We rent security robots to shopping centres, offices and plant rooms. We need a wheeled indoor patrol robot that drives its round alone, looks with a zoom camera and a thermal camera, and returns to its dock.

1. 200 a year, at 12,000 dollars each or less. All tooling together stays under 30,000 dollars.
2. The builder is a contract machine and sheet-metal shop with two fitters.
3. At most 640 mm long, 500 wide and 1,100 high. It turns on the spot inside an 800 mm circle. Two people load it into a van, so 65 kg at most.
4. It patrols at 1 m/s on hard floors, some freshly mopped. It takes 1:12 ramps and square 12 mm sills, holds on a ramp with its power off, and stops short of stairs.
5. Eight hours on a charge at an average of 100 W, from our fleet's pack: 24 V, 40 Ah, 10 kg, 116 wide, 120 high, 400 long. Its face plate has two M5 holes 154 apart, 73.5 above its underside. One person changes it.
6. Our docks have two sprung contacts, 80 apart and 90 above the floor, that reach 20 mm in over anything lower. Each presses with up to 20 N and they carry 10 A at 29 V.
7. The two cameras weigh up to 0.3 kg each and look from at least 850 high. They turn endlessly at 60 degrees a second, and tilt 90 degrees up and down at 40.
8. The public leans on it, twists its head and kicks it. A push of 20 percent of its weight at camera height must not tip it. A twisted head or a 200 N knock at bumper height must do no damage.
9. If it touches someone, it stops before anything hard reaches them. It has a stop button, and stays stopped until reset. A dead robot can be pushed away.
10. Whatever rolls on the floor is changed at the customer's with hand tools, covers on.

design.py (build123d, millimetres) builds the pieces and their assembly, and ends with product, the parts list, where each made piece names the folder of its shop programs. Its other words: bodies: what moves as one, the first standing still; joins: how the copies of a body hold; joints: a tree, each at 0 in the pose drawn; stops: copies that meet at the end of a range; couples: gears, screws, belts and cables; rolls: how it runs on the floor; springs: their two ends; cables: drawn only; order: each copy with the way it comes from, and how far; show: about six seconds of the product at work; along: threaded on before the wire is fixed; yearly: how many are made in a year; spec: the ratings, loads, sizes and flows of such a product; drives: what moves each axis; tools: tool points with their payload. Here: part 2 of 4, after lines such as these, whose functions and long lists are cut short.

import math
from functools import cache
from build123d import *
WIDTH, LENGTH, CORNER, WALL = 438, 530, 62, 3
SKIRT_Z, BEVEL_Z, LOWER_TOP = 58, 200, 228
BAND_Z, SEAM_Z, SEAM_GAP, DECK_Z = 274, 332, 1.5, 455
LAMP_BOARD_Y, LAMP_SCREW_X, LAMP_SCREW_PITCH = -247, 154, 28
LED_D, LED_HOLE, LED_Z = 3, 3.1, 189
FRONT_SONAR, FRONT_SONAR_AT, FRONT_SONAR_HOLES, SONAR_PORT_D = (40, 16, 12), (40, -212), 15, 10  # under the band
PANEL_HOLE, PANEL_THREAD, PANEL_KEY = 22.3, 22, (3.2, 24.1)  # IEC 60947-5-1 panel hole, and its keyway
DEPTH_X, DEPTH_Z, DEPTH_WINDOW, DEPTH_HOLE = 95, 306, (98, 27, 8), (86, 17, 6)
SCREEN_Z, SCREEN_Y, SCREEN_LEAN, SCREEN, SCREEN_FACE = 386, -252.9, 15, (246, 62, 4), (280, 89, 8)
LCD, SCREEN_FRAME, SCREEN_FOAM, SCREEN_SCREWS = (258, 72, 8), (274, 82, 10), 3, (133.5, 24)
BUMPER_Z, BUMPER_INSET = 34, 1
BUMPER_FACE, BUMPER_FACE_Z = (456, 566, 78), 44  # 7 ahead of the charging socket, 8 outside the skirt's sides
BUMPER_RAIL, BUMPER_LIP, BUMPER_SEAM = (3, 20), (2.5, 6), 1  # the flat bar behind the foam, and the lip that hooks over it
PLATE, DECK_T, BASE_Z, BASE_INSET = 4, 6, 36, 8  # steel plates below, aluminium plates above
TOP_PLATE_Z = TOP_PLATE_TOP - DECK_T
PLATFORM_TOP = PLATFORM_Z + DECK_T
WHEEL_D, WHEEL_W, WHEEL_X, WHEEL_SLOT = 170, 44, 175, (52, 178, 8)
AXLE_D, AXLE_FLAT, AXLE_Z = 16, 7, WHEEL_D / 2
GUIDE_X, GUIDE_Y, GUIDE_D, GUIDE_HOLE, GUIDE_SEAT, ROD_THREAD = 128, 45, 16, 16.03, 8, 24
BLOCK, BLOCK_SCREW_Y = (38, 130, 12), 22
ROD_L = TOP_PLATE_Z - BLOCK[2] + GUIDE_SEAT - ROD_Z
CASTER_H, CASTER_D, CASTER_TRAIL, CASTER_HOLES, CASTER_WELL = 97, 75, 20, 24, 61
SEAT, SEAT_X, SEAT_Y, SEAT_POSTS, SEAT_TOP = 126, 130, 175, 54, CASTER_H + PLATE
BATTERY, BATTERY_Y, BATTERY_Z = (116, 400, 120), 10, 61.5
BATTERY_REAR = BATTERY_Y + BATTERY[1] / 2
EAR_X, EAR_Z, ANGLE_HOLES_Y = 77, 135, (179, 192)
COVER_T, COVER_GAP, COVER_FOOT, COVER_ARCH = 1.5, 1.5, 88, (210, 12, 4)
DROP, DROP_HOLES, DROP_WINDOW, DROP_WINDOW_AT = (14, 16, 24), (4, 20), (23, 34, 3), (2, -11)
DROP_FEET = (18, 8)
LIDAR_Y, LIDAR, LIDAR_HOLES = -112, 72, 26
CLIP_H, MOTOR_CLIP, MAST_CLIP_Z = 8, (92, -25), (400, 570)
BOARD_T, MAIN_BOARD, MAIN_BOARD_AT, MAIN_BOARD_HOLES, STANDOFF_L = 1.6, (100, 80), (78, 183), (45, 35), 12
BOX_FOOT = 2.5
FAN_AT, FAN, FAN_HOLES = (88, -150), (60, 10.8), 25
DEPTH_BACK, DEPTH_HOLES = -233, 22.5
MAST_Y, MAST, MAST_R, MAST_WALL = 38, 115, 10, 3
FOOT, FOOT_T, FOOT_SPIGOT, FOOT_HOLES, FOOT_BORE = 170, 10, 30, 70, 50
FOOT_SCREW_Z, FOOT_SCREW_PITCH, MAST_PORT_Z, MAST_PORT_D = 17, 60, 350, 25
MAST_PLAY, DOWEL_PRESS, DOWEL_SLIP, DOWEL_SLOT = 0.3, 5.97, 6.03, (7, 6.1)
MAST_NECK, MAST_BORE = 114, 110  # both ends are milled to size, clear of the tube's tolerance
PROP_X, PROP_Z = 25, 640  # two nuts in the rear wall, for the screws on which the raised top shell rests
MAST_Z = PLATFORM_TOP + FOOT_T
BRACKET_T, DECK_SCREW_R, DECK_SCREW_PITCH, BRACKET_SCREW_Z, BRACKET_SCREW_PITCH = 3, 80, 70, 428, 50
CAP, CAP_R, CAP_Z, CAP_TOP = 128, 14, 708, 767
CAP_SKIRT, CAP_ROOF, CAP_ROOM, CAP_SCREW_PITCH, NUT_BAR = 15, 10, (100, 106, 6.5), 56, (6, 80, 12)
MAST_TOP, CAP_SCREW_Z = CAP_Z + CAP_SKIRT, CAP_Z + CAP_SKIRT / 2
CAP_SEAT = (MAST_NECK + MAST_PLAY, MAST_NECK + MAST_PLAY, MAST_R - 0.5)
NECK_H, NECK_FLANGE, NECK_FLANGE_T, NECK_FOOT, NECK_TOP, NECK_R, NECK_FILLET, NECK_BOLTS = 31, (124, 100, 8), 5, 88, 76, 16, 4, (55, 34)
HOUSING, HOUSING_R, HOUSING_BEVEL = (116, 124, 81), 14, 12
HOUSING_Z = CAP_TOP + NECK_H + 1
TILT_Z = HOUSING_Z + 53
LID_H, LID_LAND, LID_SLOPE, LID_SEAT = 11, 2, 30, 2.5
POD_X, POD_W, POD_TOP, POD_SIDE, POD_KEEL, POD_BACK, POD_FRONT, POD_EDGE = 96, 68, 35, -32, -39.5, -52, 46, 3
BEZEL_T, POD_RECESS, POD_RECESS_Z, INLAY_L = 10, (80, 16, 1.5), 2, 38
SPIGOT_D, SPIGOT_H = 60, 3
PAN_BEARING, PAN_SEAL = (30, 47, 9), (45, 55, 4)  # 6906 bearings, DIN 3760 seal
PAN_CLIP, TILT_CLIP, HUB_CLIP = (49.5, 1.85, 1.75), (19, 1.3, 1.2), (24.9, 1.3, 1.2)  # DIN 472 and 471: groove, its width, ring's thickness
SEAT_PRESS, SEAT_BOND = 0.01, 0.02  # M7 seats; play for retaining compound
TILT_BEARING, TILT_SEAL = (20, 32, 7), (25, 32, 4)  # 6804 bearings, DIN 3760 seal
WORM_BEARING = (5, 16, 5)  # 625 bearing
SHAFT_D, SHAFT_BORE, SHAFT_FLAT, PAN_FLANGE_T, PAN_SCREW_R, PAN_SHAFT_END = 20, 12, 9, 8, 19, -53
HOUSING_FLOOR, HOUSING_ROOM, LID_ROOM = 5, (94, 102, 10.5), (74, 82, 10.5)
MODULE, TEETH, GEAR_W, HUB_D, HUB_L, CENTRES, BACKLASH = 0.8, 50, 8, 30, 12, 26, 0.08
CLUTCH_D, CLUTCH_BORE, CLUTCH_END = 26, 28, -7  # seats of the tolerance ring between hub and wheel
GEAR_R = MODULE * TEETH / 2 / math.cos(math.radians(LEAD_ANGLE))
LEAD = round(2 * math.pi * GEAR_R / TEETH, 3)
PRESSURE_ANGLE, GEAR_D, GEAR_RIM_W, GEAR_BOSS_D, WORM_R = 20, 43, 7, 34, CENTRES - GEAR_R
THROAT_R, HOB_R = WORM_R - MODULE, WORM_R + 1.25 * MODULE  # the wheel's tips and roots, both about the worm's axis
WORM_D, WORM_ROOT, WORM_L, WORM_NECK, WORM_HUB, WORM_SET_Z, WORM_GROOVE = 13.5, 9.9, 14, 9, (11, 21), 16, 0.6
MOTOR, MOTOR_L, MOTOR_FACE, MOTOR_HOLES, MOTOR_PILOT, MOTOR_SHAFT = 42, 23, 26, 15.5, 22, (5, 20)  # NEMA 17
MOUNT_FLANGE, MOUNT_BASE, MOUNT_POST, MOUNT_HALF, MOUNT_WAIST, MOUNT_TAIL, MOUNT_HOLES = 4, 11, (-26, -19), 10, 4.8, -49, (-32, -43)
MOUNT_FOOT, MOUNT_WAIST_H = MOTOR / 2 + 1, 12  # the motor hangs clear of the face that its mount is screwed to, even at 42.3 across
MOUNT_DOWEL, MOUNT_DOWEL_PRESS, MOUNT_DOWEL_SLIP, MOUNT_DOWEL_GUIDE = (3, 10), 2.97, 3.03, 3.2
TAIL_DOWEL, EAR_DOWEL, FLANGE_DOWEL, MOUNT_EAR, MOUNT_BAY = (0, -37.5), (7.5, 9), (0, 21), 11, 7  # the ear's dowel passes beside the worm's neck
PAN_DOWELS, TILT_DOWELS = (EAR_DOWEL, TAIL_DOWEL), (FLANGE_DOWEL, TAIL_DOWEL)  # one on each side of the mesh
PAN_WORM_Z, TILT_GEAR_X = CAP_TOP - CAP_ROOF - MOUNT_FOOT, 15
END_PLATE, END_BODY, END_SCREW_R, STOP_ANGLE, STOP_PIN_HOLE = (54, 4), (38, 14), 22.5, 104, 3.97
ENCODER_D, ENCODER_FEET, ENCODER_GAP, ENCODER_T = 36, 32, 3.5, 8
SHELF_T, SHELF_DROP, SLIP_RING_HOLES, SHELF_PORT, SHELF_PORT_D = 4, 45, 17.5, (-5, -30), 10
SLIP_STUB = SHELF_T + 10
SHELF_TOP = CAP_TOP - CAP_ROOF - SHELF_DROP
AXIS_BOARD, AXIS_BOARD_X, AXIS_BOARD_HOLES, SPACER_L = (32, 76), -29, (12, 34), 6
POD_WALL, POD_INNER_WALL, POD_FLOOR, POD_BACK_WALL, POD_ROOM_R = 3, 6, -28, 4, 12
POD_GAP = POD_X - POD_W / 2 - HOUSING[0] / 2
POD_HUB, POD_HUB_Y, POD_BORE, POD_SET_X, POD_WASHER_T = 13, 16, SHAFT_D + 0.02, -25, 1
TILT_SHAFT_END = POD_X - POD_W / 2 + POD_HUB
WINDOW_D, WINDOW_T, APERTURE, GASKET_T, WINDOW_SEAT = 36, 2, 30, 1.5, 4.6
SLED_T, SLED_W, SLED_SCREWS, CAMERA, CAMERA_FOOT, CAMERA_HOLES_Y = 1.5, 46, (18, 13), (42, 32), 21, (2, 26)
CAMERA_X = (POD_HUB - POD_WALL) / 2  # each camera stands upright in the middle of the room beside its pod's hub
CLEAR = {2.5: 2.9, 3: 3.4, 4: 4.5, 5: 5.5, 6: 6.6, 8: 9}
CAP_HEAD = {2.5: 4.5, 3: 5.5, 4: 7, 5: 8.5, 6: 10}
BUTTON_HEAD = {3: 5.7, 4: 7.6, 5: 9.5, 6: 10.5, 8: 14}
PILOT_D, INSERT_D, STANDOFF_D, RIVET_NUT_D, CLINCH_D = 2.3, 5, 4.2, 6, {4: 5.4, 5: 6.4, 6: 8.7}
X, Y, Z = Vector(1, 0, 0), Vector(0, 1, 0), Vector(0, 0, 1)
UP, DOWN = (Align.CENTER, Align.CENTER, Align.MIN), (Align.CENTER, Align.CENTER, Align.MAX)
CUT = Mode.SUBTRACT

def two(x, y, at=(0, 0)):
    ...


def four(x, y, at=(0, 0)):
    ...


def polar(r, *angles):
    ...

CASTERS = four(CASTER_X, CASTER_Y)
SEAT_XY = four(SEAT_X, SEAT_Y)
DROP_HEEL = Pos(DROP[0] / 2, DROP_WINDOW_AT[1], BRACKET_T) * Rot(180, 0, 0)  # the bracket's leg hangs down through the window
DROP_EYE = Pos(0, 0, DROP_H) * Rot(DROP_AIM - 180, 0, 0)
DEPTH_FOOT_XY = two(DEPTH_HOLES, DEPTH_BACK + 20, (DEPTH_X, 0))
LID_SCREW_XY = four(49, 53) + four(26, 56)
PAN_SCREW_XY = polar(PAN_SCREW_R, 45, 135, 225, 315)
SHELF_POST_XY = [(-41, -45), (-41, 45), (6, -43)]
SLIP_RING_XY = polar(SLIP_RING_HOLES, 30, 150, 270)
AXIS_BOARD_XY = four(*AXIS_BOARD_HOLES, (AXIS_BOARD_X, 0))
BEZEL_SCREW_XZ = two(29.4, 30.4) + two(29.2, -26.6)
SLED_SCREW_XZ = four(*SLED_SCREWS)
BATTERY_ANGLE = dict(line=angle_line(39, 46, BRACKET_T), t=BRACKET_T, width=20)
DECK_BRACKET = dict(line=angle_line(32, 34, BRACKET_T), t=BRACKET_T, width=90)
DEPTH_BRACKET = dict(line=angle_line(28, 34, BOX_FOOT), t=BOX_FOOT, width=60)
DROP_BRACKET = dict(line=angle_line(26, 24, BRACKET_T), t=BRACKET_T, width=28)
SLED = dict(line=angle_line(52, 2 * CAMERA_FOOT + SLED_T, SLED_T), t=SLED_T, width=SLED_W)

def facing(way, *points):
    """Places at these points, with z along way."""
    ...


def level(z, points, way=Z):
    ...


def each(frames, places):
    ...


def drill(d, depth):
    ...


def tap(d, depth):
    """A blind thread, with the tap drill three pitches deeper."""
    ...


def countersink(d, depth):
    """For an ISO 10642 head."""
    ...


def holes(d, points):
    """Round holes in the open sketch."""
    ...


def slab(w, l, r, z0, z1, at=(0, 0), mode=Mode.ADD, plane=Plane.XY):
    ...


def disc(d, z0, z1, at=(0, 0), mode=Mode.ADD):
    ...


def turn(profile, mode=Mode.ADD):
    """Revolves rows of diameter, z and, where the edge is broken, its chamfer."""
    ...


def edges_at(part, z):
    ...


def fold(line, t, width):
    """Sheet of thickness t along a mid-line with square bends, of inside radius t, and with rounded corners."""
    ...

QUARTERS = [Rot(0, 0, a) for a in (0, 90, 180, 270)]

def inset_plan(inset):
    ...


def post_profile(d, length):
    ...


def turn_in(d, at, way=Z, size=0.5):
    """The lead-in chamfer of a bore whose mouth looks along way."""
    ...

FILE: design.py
@cache
def make_battery_angle():
    with BuildPart() as angle:
        fold(**BATTERY_ANGLE)
        with Locations(level(BRACKET_T, [(BATTERY_REAR - y, 0) for y in ANGLE_HOLES_Y])):
            drill(CLEAR[4], BRACKET_T)
        with Locations(facing(-X, (0, 0, EAR_Z - SEAT_TOP - COVER_T))):
            drill(CLINCH_D[5], BRACKET_T)
    return angle.part


@cache
def make_depth_bracket():
    t = DEPTH_BRACKET["t"]
    with BuildPart() as bracket:
        fold(**DEPTH_BRACKET)
        with Locations(level(t, [(y - DEPTH_BACK, x - DEPTH_X) for x, y in DEPTH_FOOT_XY])):
            drill(CLEAR[4], t)
        with Locations(facing(-X, *[(0, y, DEPTH_Z - PLATFORM_TOP) for y in (-DEPTH_HOLES, DEPTH_HOLES)])):
            drill(CLEAR[3], t)
    return bracket.part


DROP_AIM_AT = facing(X, *[(DROP_HEEL.inverse() * DROP_EYE * Pos(DROP[0] / 2 + BRACKET_T, 0, -z)).position for z in DROP_HOLES])


@cache
def make_drop_bracket():
    """Two countersinks in its leg centre the drop sensor's screws, and so fix its aim without play."""
    with BuildPart() as bracket:
        fold(**DROP_BRACKET)
        with Locations(level(BRACKET_T, [(DROP_FEET[0], y) for y in (-DROP_FEET[1], DROP_FEET[1])])):
            drill(CLEAR[4], BRACKET_T)
        with Locations(DROP_AIM_AT):
            countersink(3, BRACKET_T)
    return bracket.part


CONTACT_STUD, CONTACT_BOSS, CONTACT_WASHER_T, CONTACT_NUT_T, LUG_T, LUG_L = 25, 6, 1.6, 5.2, 1, 19
CONTACT_PROFILE = [(0, -CONTACT_STUD), (6, -CONTACT_STUD, 0.6), (6, 0), (28, 0), (28, 4, 1), (0, 4)]


@cache
def make_charge_contact():
    with BuildPart() as contact:
        turn(CONTACT_PROFILE)
    return contact.part


def board(w, l, points):
    with BuildPart() as card:
        with BuildSketch():
            RectangleRounded(w, l, 2)
            holes(3.2, points)
        extrude(amount=BOARD_T)
    return card.part


LAMP_BOARD, LAMP_BOARD_X = (32, 88), 164
LAMP_BOARD_HOLES = [(LAMP_SCREW_X - LAMP_BOARD_X, v * LAMP_SCREW_PITCH / 2) for v in (-1, 1)]


@cache
def make_lamp_board():
    return board(*LAMP_BOARD, LAMP_BOARD_HOLES)


@cache
def make_power_board():
    """Two more holes take the pegs of the feed's socket."""
    return board(*MAIN_BOARD, four(*MAIN_BOARD_HOLES) + two(*FEED_PEGS, POWER_PLUGS["feed"]))


@cache
def make_control_board():
    return board(*MAIN_BOARD, four(*MAIN_BOARD_HOLES))


@cache
def make_axis_board():
    return board(*AXIS_BOARD, four(*AXIS_BOARD_HOLES))


# ================================================================ Mast
def round_mast(reach, pitch, z):
    """Two places on each of the four sides."""
    return [q * at for q in QUARTERS for at in facing(X, (reach, -pitch / 2, z), (reach, pitch / 2, z))]


def on_sides(reach, offsets, z):
    """Places on the left and the right side."""
    return [at for way in (-X, X) for at in facing(way, *[way * reach + Vector(0, y, z) for y in offsets])]


CAP_SCREW_Y = (-CAP_SCREW_PITCH / 2, CAP_SCREW_PITCH / 2)
SPIGOT = MAST_BORE - MAST_PLAY
PROP_AT = facing(Y, *[(x, MAST / 2, PROP_Z) for x in (-PROP_X, PROP_X)])
DECK_NUT_XY = [(DECK_SCREW_R - MAST / 2, y * DECK_SCREW_PITCH / 2) for y in (-1, 1)]


@cache
def make_mast_foot():
    """Flange and spigot under the mast. One dowel locates it in a hole, the other clocks it in a slot"""
    top = FOOT_T + FOOT_SPIGOT
    with BuildPart() as foot:
        slab(FOOT, FOOT, 12, 0, FOOT_T)
        slab(SPIGOT, SPIGOT, MAST_R - MAST_WALL + 0.5, FOOT_T, top)
        chamfer(edges_at(foot, top), 1)
        slab(SPIGOT - 18, SPIGOT - 18, 10.5, FOOT_T, top, mode=CUT)
        disc(FOOT_BORE, 0, FOOT_T, mode=CUT)
        with Locations(level(FOOT_T, four(FOOT_HOLES, FOOT_HOLES))):
            drill(8, FOOT_T)
        disc(DOWEL_SLIP, 0, FOOT_T, (-FOOT_HOLES, 0), CUT)
        with BuildSketch():
            with Locations((FOOT_HOLES, 0)):
                SlotOverall(*DOWEL_SLOT)
        extrude(amount=FOOT_T, mode=CUT)
        with Locations(round_mast(SPIGOT / 2, FOOT_SCREW_PITCH, FOOT_T + FOOT_SCREW_Z)):
            drill(5, 10)
    return foot.part


@cache
def make_mast():
    with BuildPart() as mast:
        slab(MAST, MAST, MAST_R, 0, MAST_TOP - MAST_Z)
        slab(MAST - 2 * MAST_WALL, MAST - 2 * MAST_WALL, MAST_R - MAST_WALL, 0, MAST_TOP - MAST_Z, mode=CUT)
        slab(MAST_BORE, MAST_BORE, MAST_R - MAST_WALL + 0.5, 0, FOOT_SPIGOT + 1, mode=CUT)
        with BuildSketch(Plane.XY.offset(CAP_Z - MAST_Z)):
            Rectangle(CAP, CAP)
            RectangleRounded(MAST_NECK, MAST_NECK, MAST_R - 0.5, mode=CUT)
        extrude(amount=CAP_SKIRT, mode=CUT)
        for places, d in ((round_mast(MAST / 2, FOOT_SCREW_PITCH, FOOT_SCREW_Z), CLEAR[5]),
                          (round_mast(MAST / 2, BRACKET_SCREW_PITCH, BRACKET_SCREW_Z - MAST_Z) + each([Pos(0, 0, -MAST_Z)], PROP_AT), RIVET_NUT_D),
                          (on_sides(MAST / 2, CAP_SCREW_Y, CAP_SCREW_Z - MAST_Z), CLEAR[4]),
                          (facing(Y, (0, MAST / 2, MAST_PORT_Z - MAST_Z)), MAST_PORT_D)):
            with Locations(places):
                drill(d, MAST_WALL)
        with Locations(on_sides(MAST_NECK / 2, [0], CAP_SCREW_Z - MAST_Z)):
            countersink(3, MAST_WALL)
    return mast.part


@cache
def make_deck_bracket():
    """Four of these on the mast carry the top shell"""
    with BuildPart() as bracket:
        fold(**DECK_BRACKET)
        with Locations(level(BRACKET_T, DECK_NUT_XY)):
            drill(CLINCH_D[4], BRACKET_T)
        with Locations(facing(-X, *[(0, y * BRACKET_SCREW_PITCH / 2, DECK_Z - WALL - BRACKET_SCREW_Z) for y in (-1, 1)])):
            drill(CLEAR[4], BRACKET_T)
    return bracket.part


@cache
def make_nut_bar():
    """Takes the cap's screws inside the top of the mast"""
    with BuildPart() as bar:
        with BuildSketch():
            RectangleRounded(*NUT_BAR[1:], 2)
            holes(4, two(CAP_SCREW_PITCH / 2, 0))
            holes(3, [(0, 0)])
        extrude(amount=NUT_BAR[0])
    return bar.part


# ================================================================ Head
@cache
def make_cap():
    """The pan base: it sits over the mast and holds the pan drive. The origin is the middle of its top."""
    depth = CAP_TOP - CAP_Z
    with BuildPart() as cap:
        slab(CAP, CAP, CAP_R, -depth, 0)
        fillet(edges_at(cap, 0), 3)
        slab(*CAP_SEAT, -depth, CAP_SKIRT - depth, mode=CUT)
        chamfer(cap.faces().sort_by(Axis.Z)[0].inner_wires()[0].edges(), 1)
        slab(*CAP_ROOM, -depth, -CAP_ROOF, mode=CUT)
        drill(SPIGOT_D, CAP_ROOF)
        turn_in(SPIGOT_D, (0, 0, 0))
        with Locations(four(*NECK_BOLTS)):
            tap(6, 13)
        with Locations([(CENTRES, y) for y in MOUNT_HOLES]):
            drill(4, CAP_ROOF)
        with Locations([(CENTRES + x, y) for x, y in PAN_DOWELS]):
            drill(MOUNT_DOWEL_SLIP, CAP_ROOF)
        with Locations(level(-CAP_ROOF, SHELF_POST_XY, -Z)):
            tap(3, 6.5)
        with Locations(on_sides(CAP / 2, CAP_SCREW_Y, CAP_SCREW_Z - CAP_TOP)):
            countersink(4, 8)
    return cap.part


@cache
def make_neck():
    """Flared housing of the pan bearings. The origin is the middle of the face that sits on the cap."""
    seat = PAN_BEARING[1] - SEAT_PRESS
    rise = NECK_H - NECK_FLANGE_T
    with BuildPart() as neck:
        slab(*NECK_FLANGE, 0, NECK_FLANGE_T)
        with BuildSketch(Plane.XY.offset(NECK_FLANGE_T)):
            RectangleRounded(NECK_FOOT, NECK_FOOT, NECK_R)
        extrude(amount=rise, taper=math.degrees(math.atan((NECK_FOOT - NECK_TOP) / 2 / rise)))
        fillet(edges_at(neck, NECK_FLANGE_T).filter_by(lambda e: max(abs(e.center().X), abs(e.center().Y)) < NECK_FOOT / 2 + 1), NECK_FILLET)
        turn([(0, -SPIGOT_H), (SPIGOT_D - 0.04, -SPIGOT_H, 0.5), (SPIGOT_D - 0.04, 0), (0, 0)])
        seal = NECK_H - PAN_SEAL[2] - 0.5
        turn([(0, -SPIGOT_H), (seat, -SPIGOT_H), (seat, seal), (PAN_SEAL[1], seal), (PAN_SEAL[1], NECK_H), (0, NECK_H)], CUT)
        disc(PAN_CLIP[0], PAN_BEARING[2], PAN_BEARING[2] + PAN_CLIP[1], mode=CUT)
        turn_in(PAN_SEAL[1], (0, 0, NECK_H))
        turn_in(seat, (0, 0, seal))
        turn_in(seat, (0, 0, -SPIGOT_H), -Z)
        with Locations(level(NECK_FLANGE_T, four(*NECK_BOLTS))):
            drill(CLEAR[6], NECK_FLANGE_T)
    return neck.part


PAN_TOP, PAN_SHOULDER, PAN_THREAD = HOUSING_Z - CAP_TOP, 2 * PAN_BEARING[2] + PAN_CLIP[2], (-9, 2)
PAN_SET_Z = PAN_WORM_Z - CAP_TOP + (GEAR_W + HUB_L) / 2
PAN_SHAFT = [(SHAFT_BORE, PAN_SHAFT_END, 0.5), (SHAFT_D, PAN_SHAFT_END, 0.5), (SHAFT_D, PAN_THREAD[0]), (PAN_BEARING[0], PAN_THREAD[0], 1.2),
             (PAN_BEARING[0], PAN_SHOULDER), (33, PAN_SHOULDER), (33, PAN_TOP - PAN_FLANGE_T), (PAN_SEAL[0], PAN_TOP - PAN_FLANGE_T, 1),
             (PAN_SEAL[0], PAN_TOP), (SHAFT_D - 0.03, PAN_TOP), (SHAFT_D - 0.03, PAN_TOP + 3, 0.5), (SHAFT_BORE, PAN_TOP + 3, 1)]


@cache
def make_pan_shaft():
    """Hollow, with an M30 x 1.5 thread for a KM6 locknut. z = 0 lies at the top of the cap"""
    with BuildPart() as shaft:
        turn(PAN_SHAFT)
        with Locations(level(PAN_TOP, PAN_SCREW_XY)):
            drill(4, PAN_FLANGE_T)
        with Locations((-SHAFT_FLAT - 2, 0, PAN_SET_Z)):
            Box(4, SHAFT_D, 8, mode=CUT)
    return shaft.part


PAN_SPACER_PROFILE = [(PAN_BEARING[0] + 0.1, 0), (35, 0), (35, PAN_CLIP[2]), (PAN_BEARING[0] + 0.1, PAN_CLIP[2])]


@cache
def make_pan_spacer():
    """Between the inner rings, as thick as the circlip between the outer ones: the locknut's force passes the balls by"""
    with BuildPart() as spacer:
        turn(PAN_SPACER_PROFILE)
    return spacer.part


def groove(d, z0, z1):
    """An outside groove, down to diameter d."""
    turn([(d, z0), (d + 6, z0), (d + 6, z1), (d, z1)], CUT)


def flank_point(side, reach, z):
    """The point of the wheel's flank that the hob's thread generates in the plane z, at reach from the hob's axis. The hob has the worm's form."""
    r, taper, rise = math.hypot(reach, z), math.tan(math.radians(PRESSURE_ANGLE)), LEAD / (2 * math.pi)
    flank = side * (LEAD / 4 + BACKLASH / 2 + (WORM_R - r) * taper) + rise * math.atan2(z, reach)
    slope = side * taper * reach / r + rise * z / r ** 2
    contact = (reach - WORM_R) / slope
    return Vector(CENTRES - reach, contact).rotate(Axis.Z, math.degrees((flank - contact) / GEAR_R))


def tooth_gap():
    """One gap of the worm wheel, on +x: it curves round the worm from face to face."""
    with BuildPart() as gap:
        for z in (k * GEAR_W / 8 for k in range(-4, 5)):
            root, tip = math.sqrt(HOB_R ** 2 - z ** 2), CENTRES - GEAR_D / 2
            left, right = ([flank_point(side, root + (tip - root) * k / 3, z) for k in range(4)] for side in (-1, 1))
            with BuildSketch(Plane.XY.offset(z)):
                with BuildLine():
                    Spline(left)
                    Spline(left[0], (left[0] + right[0]).normalized() * (CENTRES - root), right[0])
                    Spline(right)
                    Line(left[-1], right[-1])
                make_face()
        loft()
    return gap.part


GEAR_HALF = [(GEAR_D, GEAR_RIM_W / 2), (GEAR_BOSS_D + 2, GEAR_RIM_W / 2), (GEAR_BOSS_D, GEAR_W / 2), (CLUTCH_BORE, GEAR_W / 2, 0.3)]
GEAR_BLANK = [(d, -z, *size) for d, z, *size in GEAR_HALF[::-1]] + GEAR_HALF
HUB_PROFILE = [(SHAFT_D + 0.02, CLUTCH_END, 0.5), (CLUTCH_D, CLUTCH_END, 0.4), (CLUTCH_D, GEAR_W / 2), (HUB_D, GEAR_W / 2),
               (HUB_D, GEAR_W / 2 + HUB_L, 0.5), (SHAFT_D + 0.02, GEAR_W / 2 + HUB_L, 0.5)]


@cache
def make_wheel_hub():
    """Set-screwed to a flat of its shaft. The wheel rides on it on a tolerance ring, which slips before a hand on the head can strip the teeth"""
    with BuildPart() as hub:
        turn(HUB_PROFILE)
        groove(HUB_CLIP[0], -GEAR_W / 2 - HUB_CLIP[1], -GEAR_W / 2)
        with Locations(facing(-X, (-HUB_D / 2, 0, (GEAR_W + HUB_L) / 2))):
            drill(4, 7)
    return hub.part


@cache
def make_worm_wheel():
    """Throated, so that its fifty teeth bear on the worm along a line across the face; the first lies on +x. Right-handed, greased and
    run in with its worm; shared by pan and tilt"""
    gap = tooth_gap()
    with BuildPart() as wheel:
        turn(GEAR_BLANK)
        Torus(CENTRES, THROAT_R, mode=CUT)
        with PolarLocations(0, TEETH, 180 / TEETH):
            add(gap, mode=CUT)
    return wheel.part


WORM_NUT_Z, WORM_SOCKET = MOUNT_POST[1] - WORM_BEARING[2], MOTOR_FACE - MOTOR_SHAFT[1] - 1
WORM_END, WORM_RELIEF = WORM_NUT_Z - 4, (3, WORM_NUT_Z - 0.2, WORM_NUT_Z + 1)
WORM_BLANK = [(0, WORM_END), (4, WORM_END, 0.4), (4, WORM_RELIEF[2]), (WORM_BEARING[0], WORM_RELIEF[2] + 0.5), (WORM_BEARING[0], MOUNT_POST[1]),
              (8, MOUNT_POST[1], 0.3), (8, -WORM_L / 2),
              (WORM_D, -WORM_L / 2), (WORM_D, WORM_L / 2), (WORM_NECK, WORM_L / 2), (WORM_NECK, WORM_HUB[0]), (WORM_D, WORM_HUB[0]),
              (WORM_D, WORM_HUB[1], 0.5), (MOTOR_SHAFT[0], WORM_HUB[1], 0.3), (MOTOR_SHAFT[0], WORM_SOCKET), (0, WORM_SOCKET)]


@cache
def make_worm():
    """Single start, right-handed; its groove crosses +x at z = 0. An M4 nut clamps its bearing, which takes the thrust both ways"""
    rim = WORM_D / 2 + 0.05
    mouth = WORM_GROOVE / 2 + (rim - WORM_ROOT / 2) * math.tan(math.radians(PRESSURE_ANGLE))
    with BuildPart() as gap:
        with BuildLine():
            path = Helix(LEAD, LEAD, WORM_ROOT / 2)
        with BuildSketch(Plane.XZ):
            Polygon((WORM_ROOT / 2, -WORM_GROOVE / 2), (rim, -mouth), (rim, mouth), (WORM_ROOT / 2, WORM_GROOVE / 2), align=None)
        sweep(path=path, is_frenet=True)
    with BuildPart() as worm:
        turn(WORM_BLANK)
        groove(*WORM_RELIEF)
        for k in range(-4, 4):
            with Locations((0, 0, k * LEAD)):
                add(gap.part, mode=CUT)
        with Locations(facing(X, (WORM_D / 2, 0, WORM_SET_Z))):
            drill(3, 5.5)
    return worm.part


def mount_plan():
    """The worm mount seen along y, in x and z: waisted to pass the wheel, with an ear for a dowel on the side away from the pan wheel."""
    flange, ear = MOTOR_FACE - MOUNT_FLANGE, EAR_DOWEL[1]
    tail = [(MOUNT_HALF, MOUNT_TAIL), (MOUNT_HALF, MOUNT_POST[1] + 1), (MOUNT_WAIST, MOUNT_POST[1] + 6)]
    head = [(MOTOR / 2, flange), (MOTOR / 2, MOTOR_FACE)]
    near = [*tail, (MOUNT_WAIST, flange), *head]
    far = [*tail, (MOUNT_WAIST, ear - 9), (MOUNT_EAR, ear - 3), (MOUNT_EAR, ear + 1), (MOUNT_BAY, ear + 5), (MOUNT_BAY, flange), *head]
    with BuildSketch() as plan:
        Polygon(*far, *[(-x, z) for x, z in near[::-1]], align=None)
        fillet(plan.vertices().filter_by(lambda v: abs(v.X) < MOUNT_BAY + 0.01), 5.5)
        fillet(plan.vertices().group_by(Axis.Y)[0], 4)
    return plan.sketch


@cache
def make_worm_mount():
    """Carries the NEMA 17 motor and the worm's outer bearing. The worm lies along z, the foot toward -y"""
    foot = -MOUNT_FOOT
    with BuildPart() as mount:
        extrude(Plane.XZ.offset(-foot) * mount_plan(), amount=MOUNT_FOOT + MOTOR / 2, dir=Y)
        for low, z0, z1 in ((foot + MOUNT_BASE, MOUNT_TAIL, MOUNT_POST[0]), (MOUNT_HALF + 1, *MOUNT_POST), (foot + MOUNT_WAIST_H, MOUNT_POST[1], MOTOR_FACE - MOUNT_FLANGE)):
            slab(MOTOR, MOTOR, 0, z0, z1, at=(0, low + MOTOR / 2), mode=CUT)
        disc(MOTOR_PILOT, MOTOR_FACE - MOUNT_FLANGE - 0.5, MOTOR_FACE, mode=CUT)
        disc(WORM_BEARING[1] + SEAT_BOND, WORM_NUT_Z, MOUNT_POST[1], mode=CUT)
        disc(WORM_BEARING[1] - 3, *MOUNT_POST, mode=CUT)
        with Locations(level(MOTOR_FACE, four(MOTOR_HOLES, MOTOR_HOLES))):
            drill(CLEAR[3], MOUNT_FLANGE)
        with Locations(facing(-Y, *[(0, foot, z) for z in MOUNT_HOLES])):
            drill(CLEAR[4], MOUNT_BASE)
        with Locations(facing(-Y, *[(x, foot, z) for x, z in (TAIL_DOWEL, EAR_DOWEL, FLANGE_DOWEL)])):
            drill(MOUNT_DOWEL_PRESS, MOUNT_DOWEL[1] / 2 + 1)
            drill(MOUNT_DOWEL_PRESS - 0.3, MOUNT_DOWEL[1] / 2 + 1.5)
        with Locations(facing(Y, *[(x, foot + MOUNT_WAIST_H, z) for x, z in PAN_DOWELS])):
            drill(MOUNT_DOWEL_GUIDE, MOUNT_WAIST_H - MOUNT_DOWEL[1] / 2)
    return mount.part


@cache
def make_pan_shelf():
    """Hangs under the cap's roof and carries the encoder, the slip ring and the pan board"""
    with BuildPart() as shelf:
        with BuildSketch() as plan:
            Polygon((-47, -50), (12, -50), (12, -14), (38, -14), (38, 14), (22, 14), (22, 20), (0, 20), (0, 50), (-47, 50), align=None)
            fillet(plan.vertices(), 2.5)
            holes(14, [(0, 0)])
            holes(CLEAR[3], SHELF_POST_XY + two(ENCODER_FEET, 0))
            holes(3, SLIP_RING_XY + AXIS_BOARD_XY)
            holes(SHELF_PORT_D, [SHELF_PORT])
        extrude(amount=SHELF_T)
    return shelf.part


END_SUNK_XY, END_STOP_XY = polar(END_SCREW_R, 0, 180), polar(END_SCREW_R, STOP_ANGLE, -STOP_ANGLE)

def end_planes(z):
    """The housing's left and right side on the tilt axis; x points to the pods' backs."""
    return [Plane(origin=way * HOUSING[0] / 2 + Z * z, x_dir=-Y, z_dir=way).location for way in (-X, X)]


@cache
def make_housing():
    """The head's centre housing. The origin is the middle of its underside."""
    w, l, h = HOUSING
    axis = TILT_Z - HOUSING_Z
    with BuildPart() as housing:
        slab(w, l, HOUSING_R, 0, h)
        chamfer(edges_at(housing, 0), HOUSING_BEVEL)
        slab(*HOUSING_ROOM, HOUSING_FLOOR, h, mode=CUT)
        disc(SHAFT_D, 0, HOUSING_FLOOR, mode=CUT)
        with Locations(level(HOUSING_FLOOR, PAN_SCREW_XY)):
            countersink(4, HOUSING_FLOOR)
        with Locations(level(HOUSING_FLOOR, [(TILT_GEAR_X, y) for y in MOUNT_HOLES])):
            drill(4, HOUSING_FLOOR)
        with Locations(level(HOUSING_FLOOR, [(TILT_GEAR_X - x, y) for x, y in TILT_DOWELS])):
            drill(MOUNT_DOWEL_SLIP, HOUSING_FLOOR)
        with Locations(level(HOUSING_FLOOR, AXIS_BOARD_XY)):
            drill(3, HOUSING_FLOOR)
        with Locations(level(h, LID_SCREW_XY)):
            tap(3, 7)
        side = (w - HOUSING_ROOM[0]) / 2
        with Locations(end_planes(axis)):
            drill(END_PLATE[0] + 0.4, END_PLATE[1])
            drill(END_BODY[0], side)
            with Locations(END_SUNK_XY + END_STOP_XY):
                drill(3, side)
        with Locations(end_planes(axis)[0]):
            with Locations(two(ENCODER_FEET, 0)):
                countersink(3, side)
    return housing.part


@cache
def make_lid():
    w, l, _ = HOUSING
    with BuildPart() as lid:
        slab(w, l, 0, 0, LID_LAND)
        extrude(lid.faces().sort_by(Axis.Z)[-1], amount=LID_H - LID_LAND, taper=90 - LID_SLOPE)
        slab(w, l, HOUSING_R, 0, LID_H, mode=Mode.INTERSECT)
        slab(*LID_ROOM, 0, LID_H - 3, mode=CUT)
        with Locations(level(LID_H, LID_SCREW_XY)):
            drill(6, LID_H - LID_SEAT)
            drill(CLEAR[3], LID_H)
    return lid.part


END_SHOULDER = 2 - END_BODY[1]
END_PROFILE = [(TILT_BEARING[1] - 3, -END_BODY[1]), (END_BODY[0] - 0.04, -END_BODY[1], 0.5), (END_BODY[0] - 0.04, -END_PLATE[1]), (END_PLATE[0], -END_PLATE[1]),
               (END_PLATE[0], 0, 0.3), (TILT_BEARING[1] - SEAT_PRESS, 0, 0.5), (TILT_BEARING[1] - SEAT_PRESS, END_SHOULDER), (TILT_BEARING[1] - 3, END_SHOULDER)]


@cache
def make_end_plate():
    """Seat of a tilt bearing and its seal; two of its screw heads are the tilt stops"""
    with BuildPart() as plate:
        turn(END_PROFILE)
        with Locations(END_SUNK_XY):
            countersink(3, END_PLATE[1])
        with Locations(END_STOP_XY):
            drill(CLEAR[3], END_PLATE[1])
    return plate.part


TILT_SET_X, CABLE_SLOT, CABLE_SLOT_X = TILT_GEAR_X + (GEAR_W + HUB_L) / 2, (26, 9), -12
TILT_CLIP_X = HOUSING[0] / 2 + END_SHOULDER
TILT_SHAFT = [(SHAFT_BORE, -TILT_SHAFT_END, 1), (SHAFT_D, -TILT_SHAFT_END, 0.5), (SHAFT_D, TILT_SHAFT_END, 0.5), (SHAFT_BORE, TILT_SHAFT_END, 1)]
WHEEL_FLAT = (TILT_SET_X - 4, TILT_SET_X + 4)
POD_FLATS = [(z - 3, z + 3) for z in (-POD_X - POD_SET_X, POD_X + POD_SET_X)]


@cache
def make_tilt_shaft():
    """Hollow, along z. A circlip sets it to the left bearing. Both pods are pushed home on their shims, so each bearing holds it one way, against its end plate's shoulder.
    The wheel's flat lies toward +x and the pods' toward -y; the cables come in from -x"""
    with BuildPart() as shaft:
        turn(TILT_SHAFT)
        groove(TILT_CLIP[0], -TILT_CLIP_X, TILT_CLIP[1] - TILT_CLIP_X)
        slab(4, SHAFT_D, 0, *WHEEL_FLAT, at=(SHAFT_FLAT + 2, 0), mode=CUT)
        for z0, z1 in POD_FLATS:
            slab(SHAFT_D, 4, 0, z0, z1, at=(0, -SHAFT_FLAT - 2), mode=CUT)
        with BuildSketch(Plane.YZ):
            with Locations((0, CABLE_SLOT_X)):
                SlotOverall(*CABLE_SLOT, rotation=90)
        extrude(amount=-SHAFT_D, mode=CUT)
    return shaft.part


SEAL_SPACER_L = POD_GAP - POD_WASHER_T - END_SHOULDER - TILT_BEARING[2]
SPACER_PROFILE = [(SHAFT_D + 0.05, 0), (23.4, 0), (TILT_SEAL[0], 0.8), (TILT_SEAL[0], SEAL_SPACER_L), (SHAFT_D + 0.05, SEAL_SPACER_L, 0.3)]


@cache
def make_seal_spacer():
    """Lies between a tilt bearing's inner ring and its pod; the seal's lip runs on it"""
    with BuildPart() as spacer:
        turn(SPACER_PROFILE)
    return spacer.part


def pod_outline(grow=0):
    """A pod seen along its line of sight: flat top, flat sides and a shallow keel."""
    half = POD_W / 2 + grow
    with BuildSketch() as outline:
        Polygon((-half, POD_TOP + grow), (-half, POD_SIDE - grow), (0, POD_KEEL - grow), (half, POD_SIDE - grow), (half, POD_TOP + grow), align=None)
        fillet(outline.vertices().filter_by(lambda v: abs(v.X) > 1), 8 + grow)
        fillet(outline.vertices().sort_by(Axis.Y)[0], 40)
    return outline.sketch


@cache
def make_right_pod():
    """The origin lies on the tilt axis; the lens looks along +y. A set screw, driven through the open front, holds it on a flat of the shaft."""
    outer, high = POD_W / 2 - POD_WALL, POD_TOP - POD_WALL
    with BuildPart() as pod:
        extrude(Plane.XZ.offset(-POD_BACK) * pod_outline(), amount=POD_FRONT - POD_BACK, dir=Y)
        fillet(pod.faces().sort_by(Axis.Y)[0].edges(), POD_EDGE)
        for wall, floor in ((POD_INNER_WALL, POD_HUB_Y), (POD_HUB, POD_BACK + POD_BACK_WALL)):
            inner = wall - POD_W / 2
            slab(outer - inner, high - POD_FLOOR, POD_ROOM_R, -POD_FRONT, -floor, at=((inner + outer) / 2, (high + POD_FLOOR) / 2), mode=CUT, plane=Plane.XZ)
        slab(*POD_RECESS[:2], 3.5, POD_W / 2 - POD_RECESS[2], POD_W / 2, at=(POD_FRONT - 2 - POD_RECESS[0] / 2, POD_RECESS_Z), mode=CUT, plane=Plane.YZ)
        for d, y in ((POD_BORE, 0), (STOP_PIN_HOLE, -END_SCREW_R)):
            with Locations(facing(-X, (-POD_W / 2, y, 0))):
                drill(d, POD_HUB)
        turn_in(POD_BORE, (-POD_W / 2, 0, 0), -X, 0.3)
        with Locations(facing(Y, (POD_SET_X, POD_HUB_Y, 0))):
            drill(4, POD_HUB_Y)
        with Locations(facing(Y, *[(x, POD_FRONT, z) for x, z in BEZEL_SCREW_XZ])):
            tap(2.5, 7)
    return pod.part


@cache
def make_left_pod():
    with BuildPart() as pod:
        add(mirror(make_right_pod(), Plane.YZ, mode=Mode.PRIVATE))
    return pod.part


@cache
def make_pod_inlay():
    with BuildPart() as inlay:
        slab(INLAY_L, POD_RECESS[1] - 0.6, 3.5, 0, POD_RECESS[2])
    return inlay.part


@cache
def make_right_bezel():
    """The pod's dark front, with the window's seat behind it."""
    eye = (-CAMERA_X, 0)
    with BuildPart() as bezel:
        extrude(pod_outline(0.5), amount=BEZEL_T, dir=Z)
        chamfer(edges_at(bezel, BEZEL_T), 0.5)
        disc(APERTURE, 0, BEZEL_T, eye, CUT)
        disc(WINDOW_D + 2, 0, WINDOW_SEAT, eye, CUT)
        turn_in(APERTURE, (*eye, BEZEL_T), size=4)
        with Locations(level(BEZEL_T, BEZEL_SCREW_XZ)):
            drill(5, 4)
            drill(CLEAR[2.5], BEZEL_T)
        with Locations(level(0, four(*SLED_SCREWS, eye), -Z)):
            tap(3, 6)
    return bezel.part


@cache
def make_left_bezel():
    with BuildPart() as bezel:
        add(mirror(make_right_bezel(), Plane.YZ, mode=Mode.PRIVATE))
    return bezel.part


@cache
def make_window_gasket():
    with BuildPart() as gasket:
        disc(WINDOW_D + 1, 0, GASKET_T)
        disc(APERTURE, 0, GASKET_T, mode=CUT)
    return gasket.part


@cache
def make_camera_sled():
    """Carries a camera upright on its foot, and holds the window in its bezel"""
    axis = CAMERA_FOOT + SLED_T
    with BuildPart() as sled:
        fold(**SLED)
        with Locations(facing(-X, (0, 0, axis))):
            drill(APERTURE - 2, SLED_T)
        with Locations(facing(-X, *[(0, y, axis + z) for y, z in SLED_SCREW_XZ]) + level(SLED_T, [(POD_FRONT - y, 0) for y in CAMERA_HOLES_Y])):
            drill(CLEAR[3], SLED_T)
    return sled.part


# ================================================================ Standard parts
def shank(d, length, top=0):
    turn([(0, -length), (d, -length, min(0.12 * d, 0.6)), (d, top), (0, top)])


def socket(flats, z, depth):
    with BuildSketch(Plane.XY.offset(z)) as key:
        RegularPolygon(flats / 2, 6, major_radius=False)
    extrude(key.sketch, amount=-depth, mode=CUT)


def hexagon(flats, z0, z1):
    with BuildSketch(Plane.XY.offset(z0)) as plan:
        RegularPolygon(flats / 2, 6, major_radius=False)
    extrude(plan.sketch, amount=z1 - z0)


@cache
def make_screw(name):
    """A screw by its standard's name, such as ISO4762 M4x12."""
    kind, size = name.split()
    d, length = map(float, size.lstrip("M").split("x"))
    with BuildPart() as screw:
        shank(d, length)
        if kind == "ISO4762":
            turn([(0, 0), (CAP_HEAD[d], 0), (CAP_HEAD[d], d, d / 10), (0, d)])
            socket(0.8 * d, d, 0.55 * d)
        elif kind == "ISO7380":
            head = BUTTON_HEAD[d]
            with BuildSketch(Plane.XZ):
                with BuildLine():
                    Polyline((0.2 * head, 0.55 * d), (0, 0.55 * d), (0, 0), (head / 2, 0), (head / 2, 0.08 * d))
                    RadiusArc((head / 2, 0.08 * d), (0.2 * head, 0.55 * d), -0.6 * head)
                make_face()
            revolve(axis=Axis.Z)
            socket(0.55 * d, 0.55 * d, 0.35 * d)
        elif kind == "ISO10642":
            turn([(0, -0.62 * d), (d, -0.62 * d), (2.24 * d, 0), (0, 0)])
            socket(0.62 * d, 0, 0.4 * d)
        elif kind == "ISO4026":
            socket(d / 2, 0, 1.5)
        else:
            turn([(0, 0), (5.5, 0), (5.5, 2.4, 1), (0, 2.4)])
            socket(2, 2.4, 1.3)
    return screw.part


@cache
def make_ring(inside, outside, width):
    """Standoffs, windows and bearing rings."""
    with BuildPart() as ring:
        disc(outside, 0, width)
        if inside:
            disc(inside, 0, width, mode=CUT)
    return ring.part


def inner_ring(bore, outside, width):
    return make_ring(bore, round(bore + 0.32 * (outside - bore), 1), width)


def outer_ring(bore, outside, width):
    return make_ring(round(bore + 0.32 * (outside - bore), 1) + 0.2, outside, width)


@cache
def make_insert(d, length):
    with BuildPart() as insert:
        turn([(d, -length), (d + 1, -length), (d + 1, 0), (d, 0)])
    return insert.part


@cache
def make_nut(d, flats, height):
    with BuildPart() as nut:
        hexagon(flats, 0, height)
        disc(d, 0, height, mode=CUT)
    return nut.part


@cache
def make_locknut(d, outside, height, face):
    """DIN 981, relieved on the side that bears."""
    with BuildPart() as nut:
        turn([(d, 0), (face, 0), (outside, 1.5), (outside, height), (d, height)])
        with PolarLocations(outside / 2, 4):
            Box(4, 4, height, align=UP, mode=CUT)
    return nut.part


@cache
def make_seal(inside, outside, width):
    with BuildPart() as seal:
        turn([(inside - 0.2, 0.8), (inside + 1.2, 0.4), (inside + 2, width - 1), (outside - 2, width - 1), (outside - 2, 0), (outside + 0.2, 0), (outside + 0.2, width), (inside + 0.6, width)])
    return seal.part


@cache
def make_circlip(clip, other):
    """From its groove's diameter to the other one; drawn without lugs"""
    inside, outside = sorted((clip[0], other))
    with BuildPart() as ring:
        disc(outside, 0, clip[2])
        disc(inside, 0, clip[2], mode=CUT)
        slab(outside / 2, inside / 4, 0, 0, clip[2], at=(outside / 2, 0), mode=CUT)
    return ring.part


@cache
def make_lug():
    """Ring lug for an M6 stud; its barrel lies toward -y."""
    with BuildPart() as lug:
        disc(12, 0, LUG_T)
        slab(6, LUG_L, 0, 0, LUG_T, at=(0, -LUG_L / 2))
        with Locations(facing(-Y, (0, -LUG_L, 3))):
            Cylinder(2.8, 10, align=DOWN)
        disc(6.4, 0, LUG_T, mode=CUT)
    return lug.part


@cache
def make_rivet_nut():
    """M4, with a flush head; drawn without the bulge that setting raises behind the wall"""
    with BuildPart() as nut:
        turn([(4, -10), (RIVET_NUT_D, -10, 0.5), (RIVET_NUT_D, 0), (4, 0)])
    return nut.part


@cache
def make_clinch_nut(d, outside, height=2):
    with BuildPart() as nut:
        turn([(d, -0.9), (CLINCH_D[d], -0.9), (CLINCH_D[d], 0), (outside, 0), (outside, height), (d, height)])
    return nut.part


@cache
def make_cable_clip():
    """Adhesive base with its tie drawn round the cables, which run along y."""
    with BuildPart() as clip:
        slab(20, 20, 2, 0, 2)
        slab(15, 14.5, 6, -2.5, 2.5, at=(0, CLIP_H + 0.25), plane=Plane.XZ)
        with Locations(facing(Y, (0, 0, CLIP_H))):
            Cylinder(5.6, 6, mode=CUT)
    return clip.part


@cache
def make_dowel(d, length):
    with BuildPart() as dowel:
        turn([(0, 0), (d, 0, 0.3), (d, length, 0.3), (0, length)])
    return dowel.part


@cache
def make_spacer(length, stud):
    """Hexagon spacer, M3 inside at the top and outside at the foot."""
    with BuildPart() as spacer:
        hexagon(5.5, 0, length)
        shank(3, stud)
        disc(3, length - min(length - 0.5, 8), length, mode=CUT)
    return spacer.part


# ================================================================ Bought units
ROD_ENDS = facing(-Z, (0, 0, 0)) + facing(Z, (0, 0, ROD_L))
DROP_SIDE = facing(X, *[(DROP[0] / 2, 0, -z) for z in DROP_HOLES])
CAMERA_PAD = level(-CAMERA_FOOT, [(0, y) for y in CAMERA_HOLES_Y], -Z)


@cache
def make_hub_stator():
    """z runs outward along the axle, and the flat lies toward -y"""
    shoulder, end = GUIDE_X + BLOCK[0] / 2 - WHEEL_X, GUIDE_X - BLOCK[0] / 2 - WHEEL_X - 2
    with BuildPart() as stator:
        turn([(9, end), (AXLE_D, end, 1), (AXLE_D, shoulder), (24, shoulder), (24, -16), (118, -16), (118, 16), (0, 16), (0, shoulder), (9, shoulder)])
        slab(AXLE_D, 4, 0, end, shoulder, at=(0, -AXLE_FLAT - 2), mode=CUT)
    return stator.part


@cache
def make_hub_rotor():
    with BuildPart() as rotor:
        turn([(24.1, -22), (44, -22), (50, -19.5), (134, -19.5), (134, 19.5), (60, 22), (0, 22), (0, 16.1), (120, 16.1), (120, -16.1), (24.1, -16.1)])
        for at in polar(61, *range(0, 360, 60)):
            disc(7, -21.5, -19, at)
    return rotor.part


@cache
def make_tyre():
    with BuildPart() as tyre:
        disc(WHEEL_D, -WHEEL_W / 2, WHEEL_W / 2)
        fillet(tyre.edges().filter_by(GeomType.CIRCLE), 9)
        disc(134, -WHEEL_W / 2, WHEEL_W / 2, mode=CUT)
        for z in (-8, 6):
            turn([(WHEEL_D - 4, z), (WHEEL_D, z), (WHEEL_D, z + 2), (WHEEL_D - 4, z + 2)], CUT)
    return tyre.part


@cache
def make_guide_rod():
    """Hardened and ground h6, sold cut to length with both ends tapped"""
    with BuildPart() as rod:
        turn(post_profile(GUIDE_D, ROD_L))
        with Locations(ROD_ENDS):
            drill(6, ROD_THREAD)
    return rod.part


@cache
def make_caster_plate():
    with BuildPart() as plate:
        slab(64, 64, 6, -3, 0)
        disc(48, -8, -3)
        disc(12, -17, -8)
        disc(20, -19, -17)
        with Locations(four(CASTER_HOLES, CASTER_HOLES)):
            drill(CLEAR[6], 3)
    return plate.part


@cache
def make_caster_fork():
    axle = CASTER_D / 2 - CASTER_H
    with BuildPart() as fork:
        disc(48, -16.9, -8.05)
        with BuildSketch(Plane.YZ):
            Polygon((-17, -14), (-17, -24), (CASTER_TRAIL - 8, axle - 8), (CASTER_TRAIL + 9, axle - 8), (CASTER_TRAIL + 9, axle + 6), (17, -14), align=None)
        extrude(amount=16, both=True)
        slab(26.4, 100, 0, -CASTER_H, -16.9, mode=CUT)
        disc(12.1, -17, -8, mode=CUT)
        with Locations(facing(X, (0, CASTER_TRAIL, axle))):
            Cylinder(4, 36)
    return fork.part


@cache
def make_caster_wheel():
    with BuildPart() as wheel:
        disc(CASTER_D, -12.5, 12.5)
        fillet(wheel.edges().filter_by(GeomType.CIRCLE), 5)
        disc(18, -13.1, 13.1)
        disc(8.1, -13.1, 13.1, mode=CUT)
    return wheel.part


@cache
def make_bumper():
    """Foam safety edge, made to length. Its back lies on the bumper rail and its lip hooks over it; the skirt keeps it down.
    It stands out beyond everything rigid, so an upright obstacle meets it first."""
    (t, h), (lip, hook), grip = BUMPER_RAIL, BUMPER_LIP, 0.1
    with BuildPart() as bumper:
        for z, outline in ((BUMPER_Z, inset_plan(BUMPER_INSET)), (BUMPER_FACE_Z, BUMPER_FACE)):
            with BuildSketch(Plane.XY.offset(z)):
                RectangleRounded(*outline)
        loft(ruled=True)
        slab(*BUMPER_FACE, BUMPER_FACE_Z, SKIRT_Z - 1)
        fillet(edges_at(bumper, SKIRT_Z - 1), 2)
        slab(*inset_plan(BASE_INSET - t + grip), BUMPER_Z, BUMPER_Z + h, mode=CUT)
        slab(*inset_plan(BASE_INSET - grip), BUMPER_Z + h - hook, BUMPER_Z + h)
        slab(*inset_plan(BASE_INSET + lip), BUMPER_Z, SKIRT_Z, mode=CUT)
        slab(2 * WIDTH, LENGTH, 0, BUMPER_Z, SKIRT_Z, at=(0, (LENGTH - BUMPER_SEAM) / 2), mode=CUT)
    return bumper.part


@cache
def make_battery():
    """Slide-in pack with a face plate, a pull handle, a power socket and a small one for CAN"""
    w, l, h = BATTERY
    rear = Plane(origin=(0, l / 2, EAR_Z - BATTERY_Z), x_dir=-X, z_dir=Y)
    with BuildPart() as pack:
        slab(w, h, 4, -l / 2, l / 2, at=(0, h / 2), plane=Plane.XZ)
        slab(2 * EAR_X + 16, 24, 4, 0, 2, plane=rear)
        slab(70, 10, 3, 0, 20, at=(0, -18), plane=rear)
        slab(54, 12, 0, 0, 13, at=(0, -18), mode=CUT, plane=rear)
        slab(30, 16, 3, 0, 8, at=(-36, 28), plane=rear)
        slab(10, 10, 3, 0, 4, at=(0, 28), plane=rear)
        with Locations([rear.location * Pos(x, 0, 2) for x in (-EAR_X, EAR_X)]):
            drill(CLEAR[5], 2)
    return pack.part


@cache
def make_box(box, fins=0):
    """A cased unit on a foot with M4 holes"""
    _, (w, l, h), (x, y) = box
    with BuildPart() as unit:
        slab(max(w, 2 * x + 10), max(l, 2 * y + 10), 3, 0, BOX_FOOT)
        slab(w, l, 3, BOX_FOOT, h)
        if fins:
            with Locations((0, 0, h)):
                with GridLocations(w / (fins + 1), 0, fins, 1):
                    Box(w / fins / 2, l, 6, align=DOWN, mode=CUT)
        with Locations(level(BOX_FOOT, four(x, y))):
            drill(CLEAR[4], BOX_FOOT)
    return unit.part


@cache
def make_fan():
    size, t = FAN
    with BuildPart() as fan:
        slab(size, size, 4, 0, t)
        disc(size - 3, 0, t, mode=CUT)
        disc(24, 0, t)
        with Locations((0, 0, t / 2)):
            with PolarLocations(20, 7):
                Box(19, 11, 1, rotation=(35, 0, 0))
        with Locations(level(t, four(FAN_HOLES, FAN_HOLES))):
            drill(CLEAR[4], t)
    return fan.part


@cache
def make_lidar():
    with BuildPart() as lidar:
        slab(LIDAR, LIDAR, 8, 0, 18)
        turn([(0, 18), (LIDAR - 4, 18), (LIDAR - 8, 40, 2), (0, 40)])
        with Locations(level(0, four(LIDAR_HOLES, LIDAR_HOLES), -Z)):
            drill(3, 8)
    return lidar.part


@cache
def make_depth_camera():
    """z = 0 is its back."""
    with BuildPart() as camera:
        slab(90, 25, 12, 0, 25)
        for x in (-30, -12, 12, 30):
            disc(9, 24, 25, (x, 0), CUT)
        with Locations(level(0, two(DEPTH_HOLES, 0), -Z)):
            drill(3, 6)
    return camera.part


@cache
def make_drop_sensor():
    """It looks along +z, from z = 0"""
    with BuildPart() as sensor:
        slab(*DROP[:2], 1.5, -DROP[2], 0)
        drill(6, 0.5)
        with Locations(DROP_SIDE):
            drill(3, 7)
    return sensor.part


@cache
def make_front_sonar():
    """It hangs from z = 0, above the lidar's plane, and listens along -y"""
    w, l, h = FRONT_SONAR
    with BuildPart() as sonar:
        slab(w, l, 2, -h, 0)
        with Locations(facing(-Y, (0, -l / 2, -h / 2))):
            drill(10, 1)
        with Locations(two(FRONT_SONAR_HOLES, 0)):
            drill(CLEAR[3], h)
    return sonar.part


@cache
def make_pilot_lamp():
    """z = 0 is the front of its flange."""
    with BuildPart() as lamp:
        disc(LED_D, 0, WALL)
        fillet(edges_at(lamp, WALL), 1)
        disc(3.8, -5, 0)
    return lamp.part


@cache
def make_screen():
    """Bar display; its cover glass fills the window."""
    with BuildPart() as screen:
        slab(*LCD[:2], 1, -LCD[2], 0)
        slab(SCREEN[0] - 1, SCREEN[1] - 1, SCREEN[2] - 0.5, 0, WALL + SCREEN_FRAME[2] - LCD[2] - 0.4)
        slab(100, 28, 2, -LCD[2] - 6, -LCD[2])
    return screen.part


@cache
def make_block(w, l, h):
    with BuildPart() as block:
        slab(w, l, 2, -h, 0)
    return block.part


@cache
def make_panel_part(flange, proud, depth, button=0):
    """Flange and M22 barrel of a sonar, a switch or a button."""
    with BuildPart() as part:
        turn([(0, -depth), (PANEL_THREAD - 2, -depth), (PANEL_THREAD - 2, -14), (PANEL_THREAD, -14, 0.5), (PANEL_THREAD, 0), (flange, 0), (flange, proud, 0.6 * proud), (0, proud)])
        if button:
            turn([(button, proud - 1), (button + 3, proud - 1), (button + 3, proud), (button, proud)], CUT)
    return part.part


@cache
def make_keyed_switch(flange, proud, depth, button):
    """A lug on its barrel, toward +y, lies in the keyway of the hole."""
    key, reach = PANEL_KEY
    with BuildPart() as switch:
        add(make_panel_part(flange, proud, depth, button))
        slab(key - 0.2, 3, 0, -2, 0, at=(0, reach - PANEL_HOLE / 2 - 1.7))
    return switch.part


@cache
def make_stop_base():
    with BuildPart() as base:
        add(make_panel_part(49, 4, 42))
        turn([(0, 3), (40, 3), (34, 8), (0, 8)])
    return base.part


@cache
def make_stop_knob():
    with BuildPart() as knob:
        turn([(0, 8), (24, 8), (24, 11), (33, 11), (32, 25), (0, 25)])
        fillet(edges_at(knob, 25), 3)
        with Locations((0, 0, 11)):
            with PolarLocations(17.5, 12):
                Cylinder(2, 14, align=UP, mode=CUT)
    return knob.part


@cache
def make_charge_socket():
    """Socket for a hand charger, under a sprung metal flap with a tongue to lift it by."""
    with BuildPart() as part:
        turn([(0, -28), (PANEL_THREAD - 2, -28), (PANEL_THREAD - 2, -15), (PANEL_THREAD, -15, 0.5), (PANEL_THREAD, 0), (0, 0)])
        slab(32, 32, 3, 0, 2)
        slab(29, 24, 3, 2, 5, at=(0, -2))
        slab(29, 30, 2, 1.5, 3, at=(0, -27))
        with Locations(facing(X, (0, 12, 4))):
            Cylinder(3, 36)
        with Locations(facing(X, (0, -15, 4))):
            Cylinder(2, 32)
        disc(7, 4, 5, (0, 1), CUT)
    return part.part


@cache
def make_grommet(hole, wall, bore, lip):
    with BuildPart() as grommet:
        turn([(bore, -wall - lip), (hole + 2 * lip, -wall - lip), (hole + 2 * lip, -wall), (hole, -wall), (hole, 0),
              (hole + 2 * lip + 2, 0), (hole + 2 * lip + 2, lip + 0.5), (bore, lip + 0.5)])
    return grommet.part


@cache
def make_stepper():
    """NEMA 17; z = 0 is its face, and the body lies toward +z."""
    with BuildPart() as motor:
        slab(MOTOR, MOTOR, 0, 0, MOTOR_L)
        chamfer(motor.edges().filter_by(Axis.Z), 3.5)
        disc(MOTOR_PILOT - 0.04, -2, 0)
        disc(MOTOR_SHAFT[0] + 0.1, -2, 4, mode=CUT)
        disc(24.4, 4, MOTOR_L - 4, mode=CUT)
        with Locations(level(0, four(MOTOR_HOLES, MOTOR_HOLES), -Z)):
            drill(3, 5)
    return motor.part


@cache
def make_stepper_rotor():
    d, length = MOTOR_SHAFT
    with BuildPart() as rotor:
        turn([(0, -length), (d - 0.01, -length, 0.3), (d - 0.01, 4.05), (24, 4.05), (24, MOTOR_L - 4.05), (0, MOTOR_L - 4.05)])
        slab(2, d, 0, -length, -5, at=(d / 2 + 0.5, 0), mode=CUT)
    return rotor.part


@cache
def make_encoder():
    with BuildPart() as encoder:
        disc(ENCODER_D, ENCODER_GAP, ENCODER_GAP + ENCODER_T)
        slab(2 * ENCODER_FEET, 7, 0, ENCODER_GAP, 8)
        for at in two(ENCODER_FEET, 0):
            disc(7, 0, 8, at)
            disc(3, 0, 8, at, CUT)
        disc(25.2, 0, ENCODER_GAP + ENCODER_T, mode=CUT)
    return encoder.part


@cache
def make_slip_ring():
    """Capsule type; z = 0 is the face of its flange."""
    with BuildPart() as ring:
        disc(44, -2.5, 0)
        disc(22, -36, -2.5)
        disc(8.1, -20, 0, mode=CUT)
        with Locations(SLIP_RING_XY):
            drill(CLEAR[3], 2.5)
    return ring.part


@cache
def make_slip_rotor():
    """The pan shaft turns it by a rubber sleeve."""
    with BuildPart() as rotor:
        turn([(0, -19.95), (8, -19.95), (8, SLIP_STUB, 0.6), (0, SLIP_STUB)])
    return rotor.part


@cache
def make_camera(length, lens):
    """It looks along +y, and has its mounting pad toward -z."""
    w, h = CAMERA
    front = POD_FRONT - SLED_T - 0.5
    with BuildPart() as camera:
        slab(w, h, 2, 10 - front, length - front, plane=Plane.XZ)
        with Locations(facing(Y, (0, front, 0))):
            Cylinder(lens / 2, 10, align=DOWN)
            drill(lens - 5, 1.5)
        slab(12, 34, 2, -CAMERA_FOOT, -h / 2, at=(0, sum(CAMERA_HOLES_Y) / 2))
        with Locations(CAMERA_PAD):
            drill(3, 6)
    return camera.part


# ================================================================ Where the copies stand
def frame(origin, x, z):
    return Plane(origin=origin, x_dir=x, z_dir=z).location


def lifted(frames, z):
    return each(frames, [Pos(0, 0, z)])


def flipped(frames, z):
    return each(frames, [Pos(0, 0, z) * Rot(180, 0, 0)])


def under_top_plate(x, y, drop=0):
    return Pos(x, y, TOP_PLATE_Z - drop) * Rot(0, 180, 0)


ON_MAST, ON_CAP, ON_HOUSING = Pos(0, MAST_Y), Pos(0, MAST_Y, CAP_TOP), Pos(0, MAST_Y, HOUSING_Z)
HUBS = [frame((s * WHEEL_X, 0, AXLE_Z), Y * s, X * s) for s in (-1, 1)]
CARRIAGES = [Pos(x, y, AXLE_Z) for x, y in two(GUIDE_X, 0)]
SWIVELS = [Pos(x, y, CASTER_H) for x, y in CASTERS]
SEATS = [Pos(x, y, CASTER_H + PLATE / 2) * Rot(180 * (y < 0), 180 * (x < 0), 0) * Pos(0, 0, -PLATE / 2) for x, y in SEAT_XY]
DRIVES = [frame((CENTRES, MAST_Y, PAN_WORM_Z), X, Y), frame((TILT_GEAR_X, MAST_Y, TILT_Z - CENTRES), -X, Y)]
WORMS = [DRIVES[0] * Rot(0, 0, 180), DRIVES[1] * Rot(0, 0, 90)]
GEARS = [Pos(0, MAST_Y, PAN_WORM_Z), frame((TILT_GEAR_X, MAST_Y, TILT_Z), -Z, X)]
ENCODERS = [Pos(0, MAST_Y, SHELF_TOP), frame((-HOUSING_ROOM[0] / 2, MAST_Y, TILT_Z), Y, X)]
ENDS = each([ON_MAST], end_planes(TILT_Z))
PODS = [Pos(x, y, TILT_Z) for x, y in two(POD_X, MAST_Y)]
BEZELS = each(PODS, [frame((0, POD_FRONT, 0), -X, Y)])
CAMERAS = [Pos(x, y, TILT_Z) for x, y in two(POD_X + CAMERA_X, MAST_Y)]
WINDOWS = each(CAMERAS, [frame((0, POD_FRONT, 0), -X, Y)])
SLEDS = each(CAMERAS, [frame((0, POD_FRONT, -CAMERA_FOOT - SLED_T), -Y, Z)])
SHELF_Z = SHELF_TOP - SHELF_T
AXIS_BOARDS = [Pos(AXIS_BOARD_X, MAST_Y, SHELF_Z - SPACER_L) * Rot(180, 0, 0), Pos(AXIS_BOARD_X, MAST_Y, HOUSING_Z + HOUSING_FLOOR + SPACER_L)]
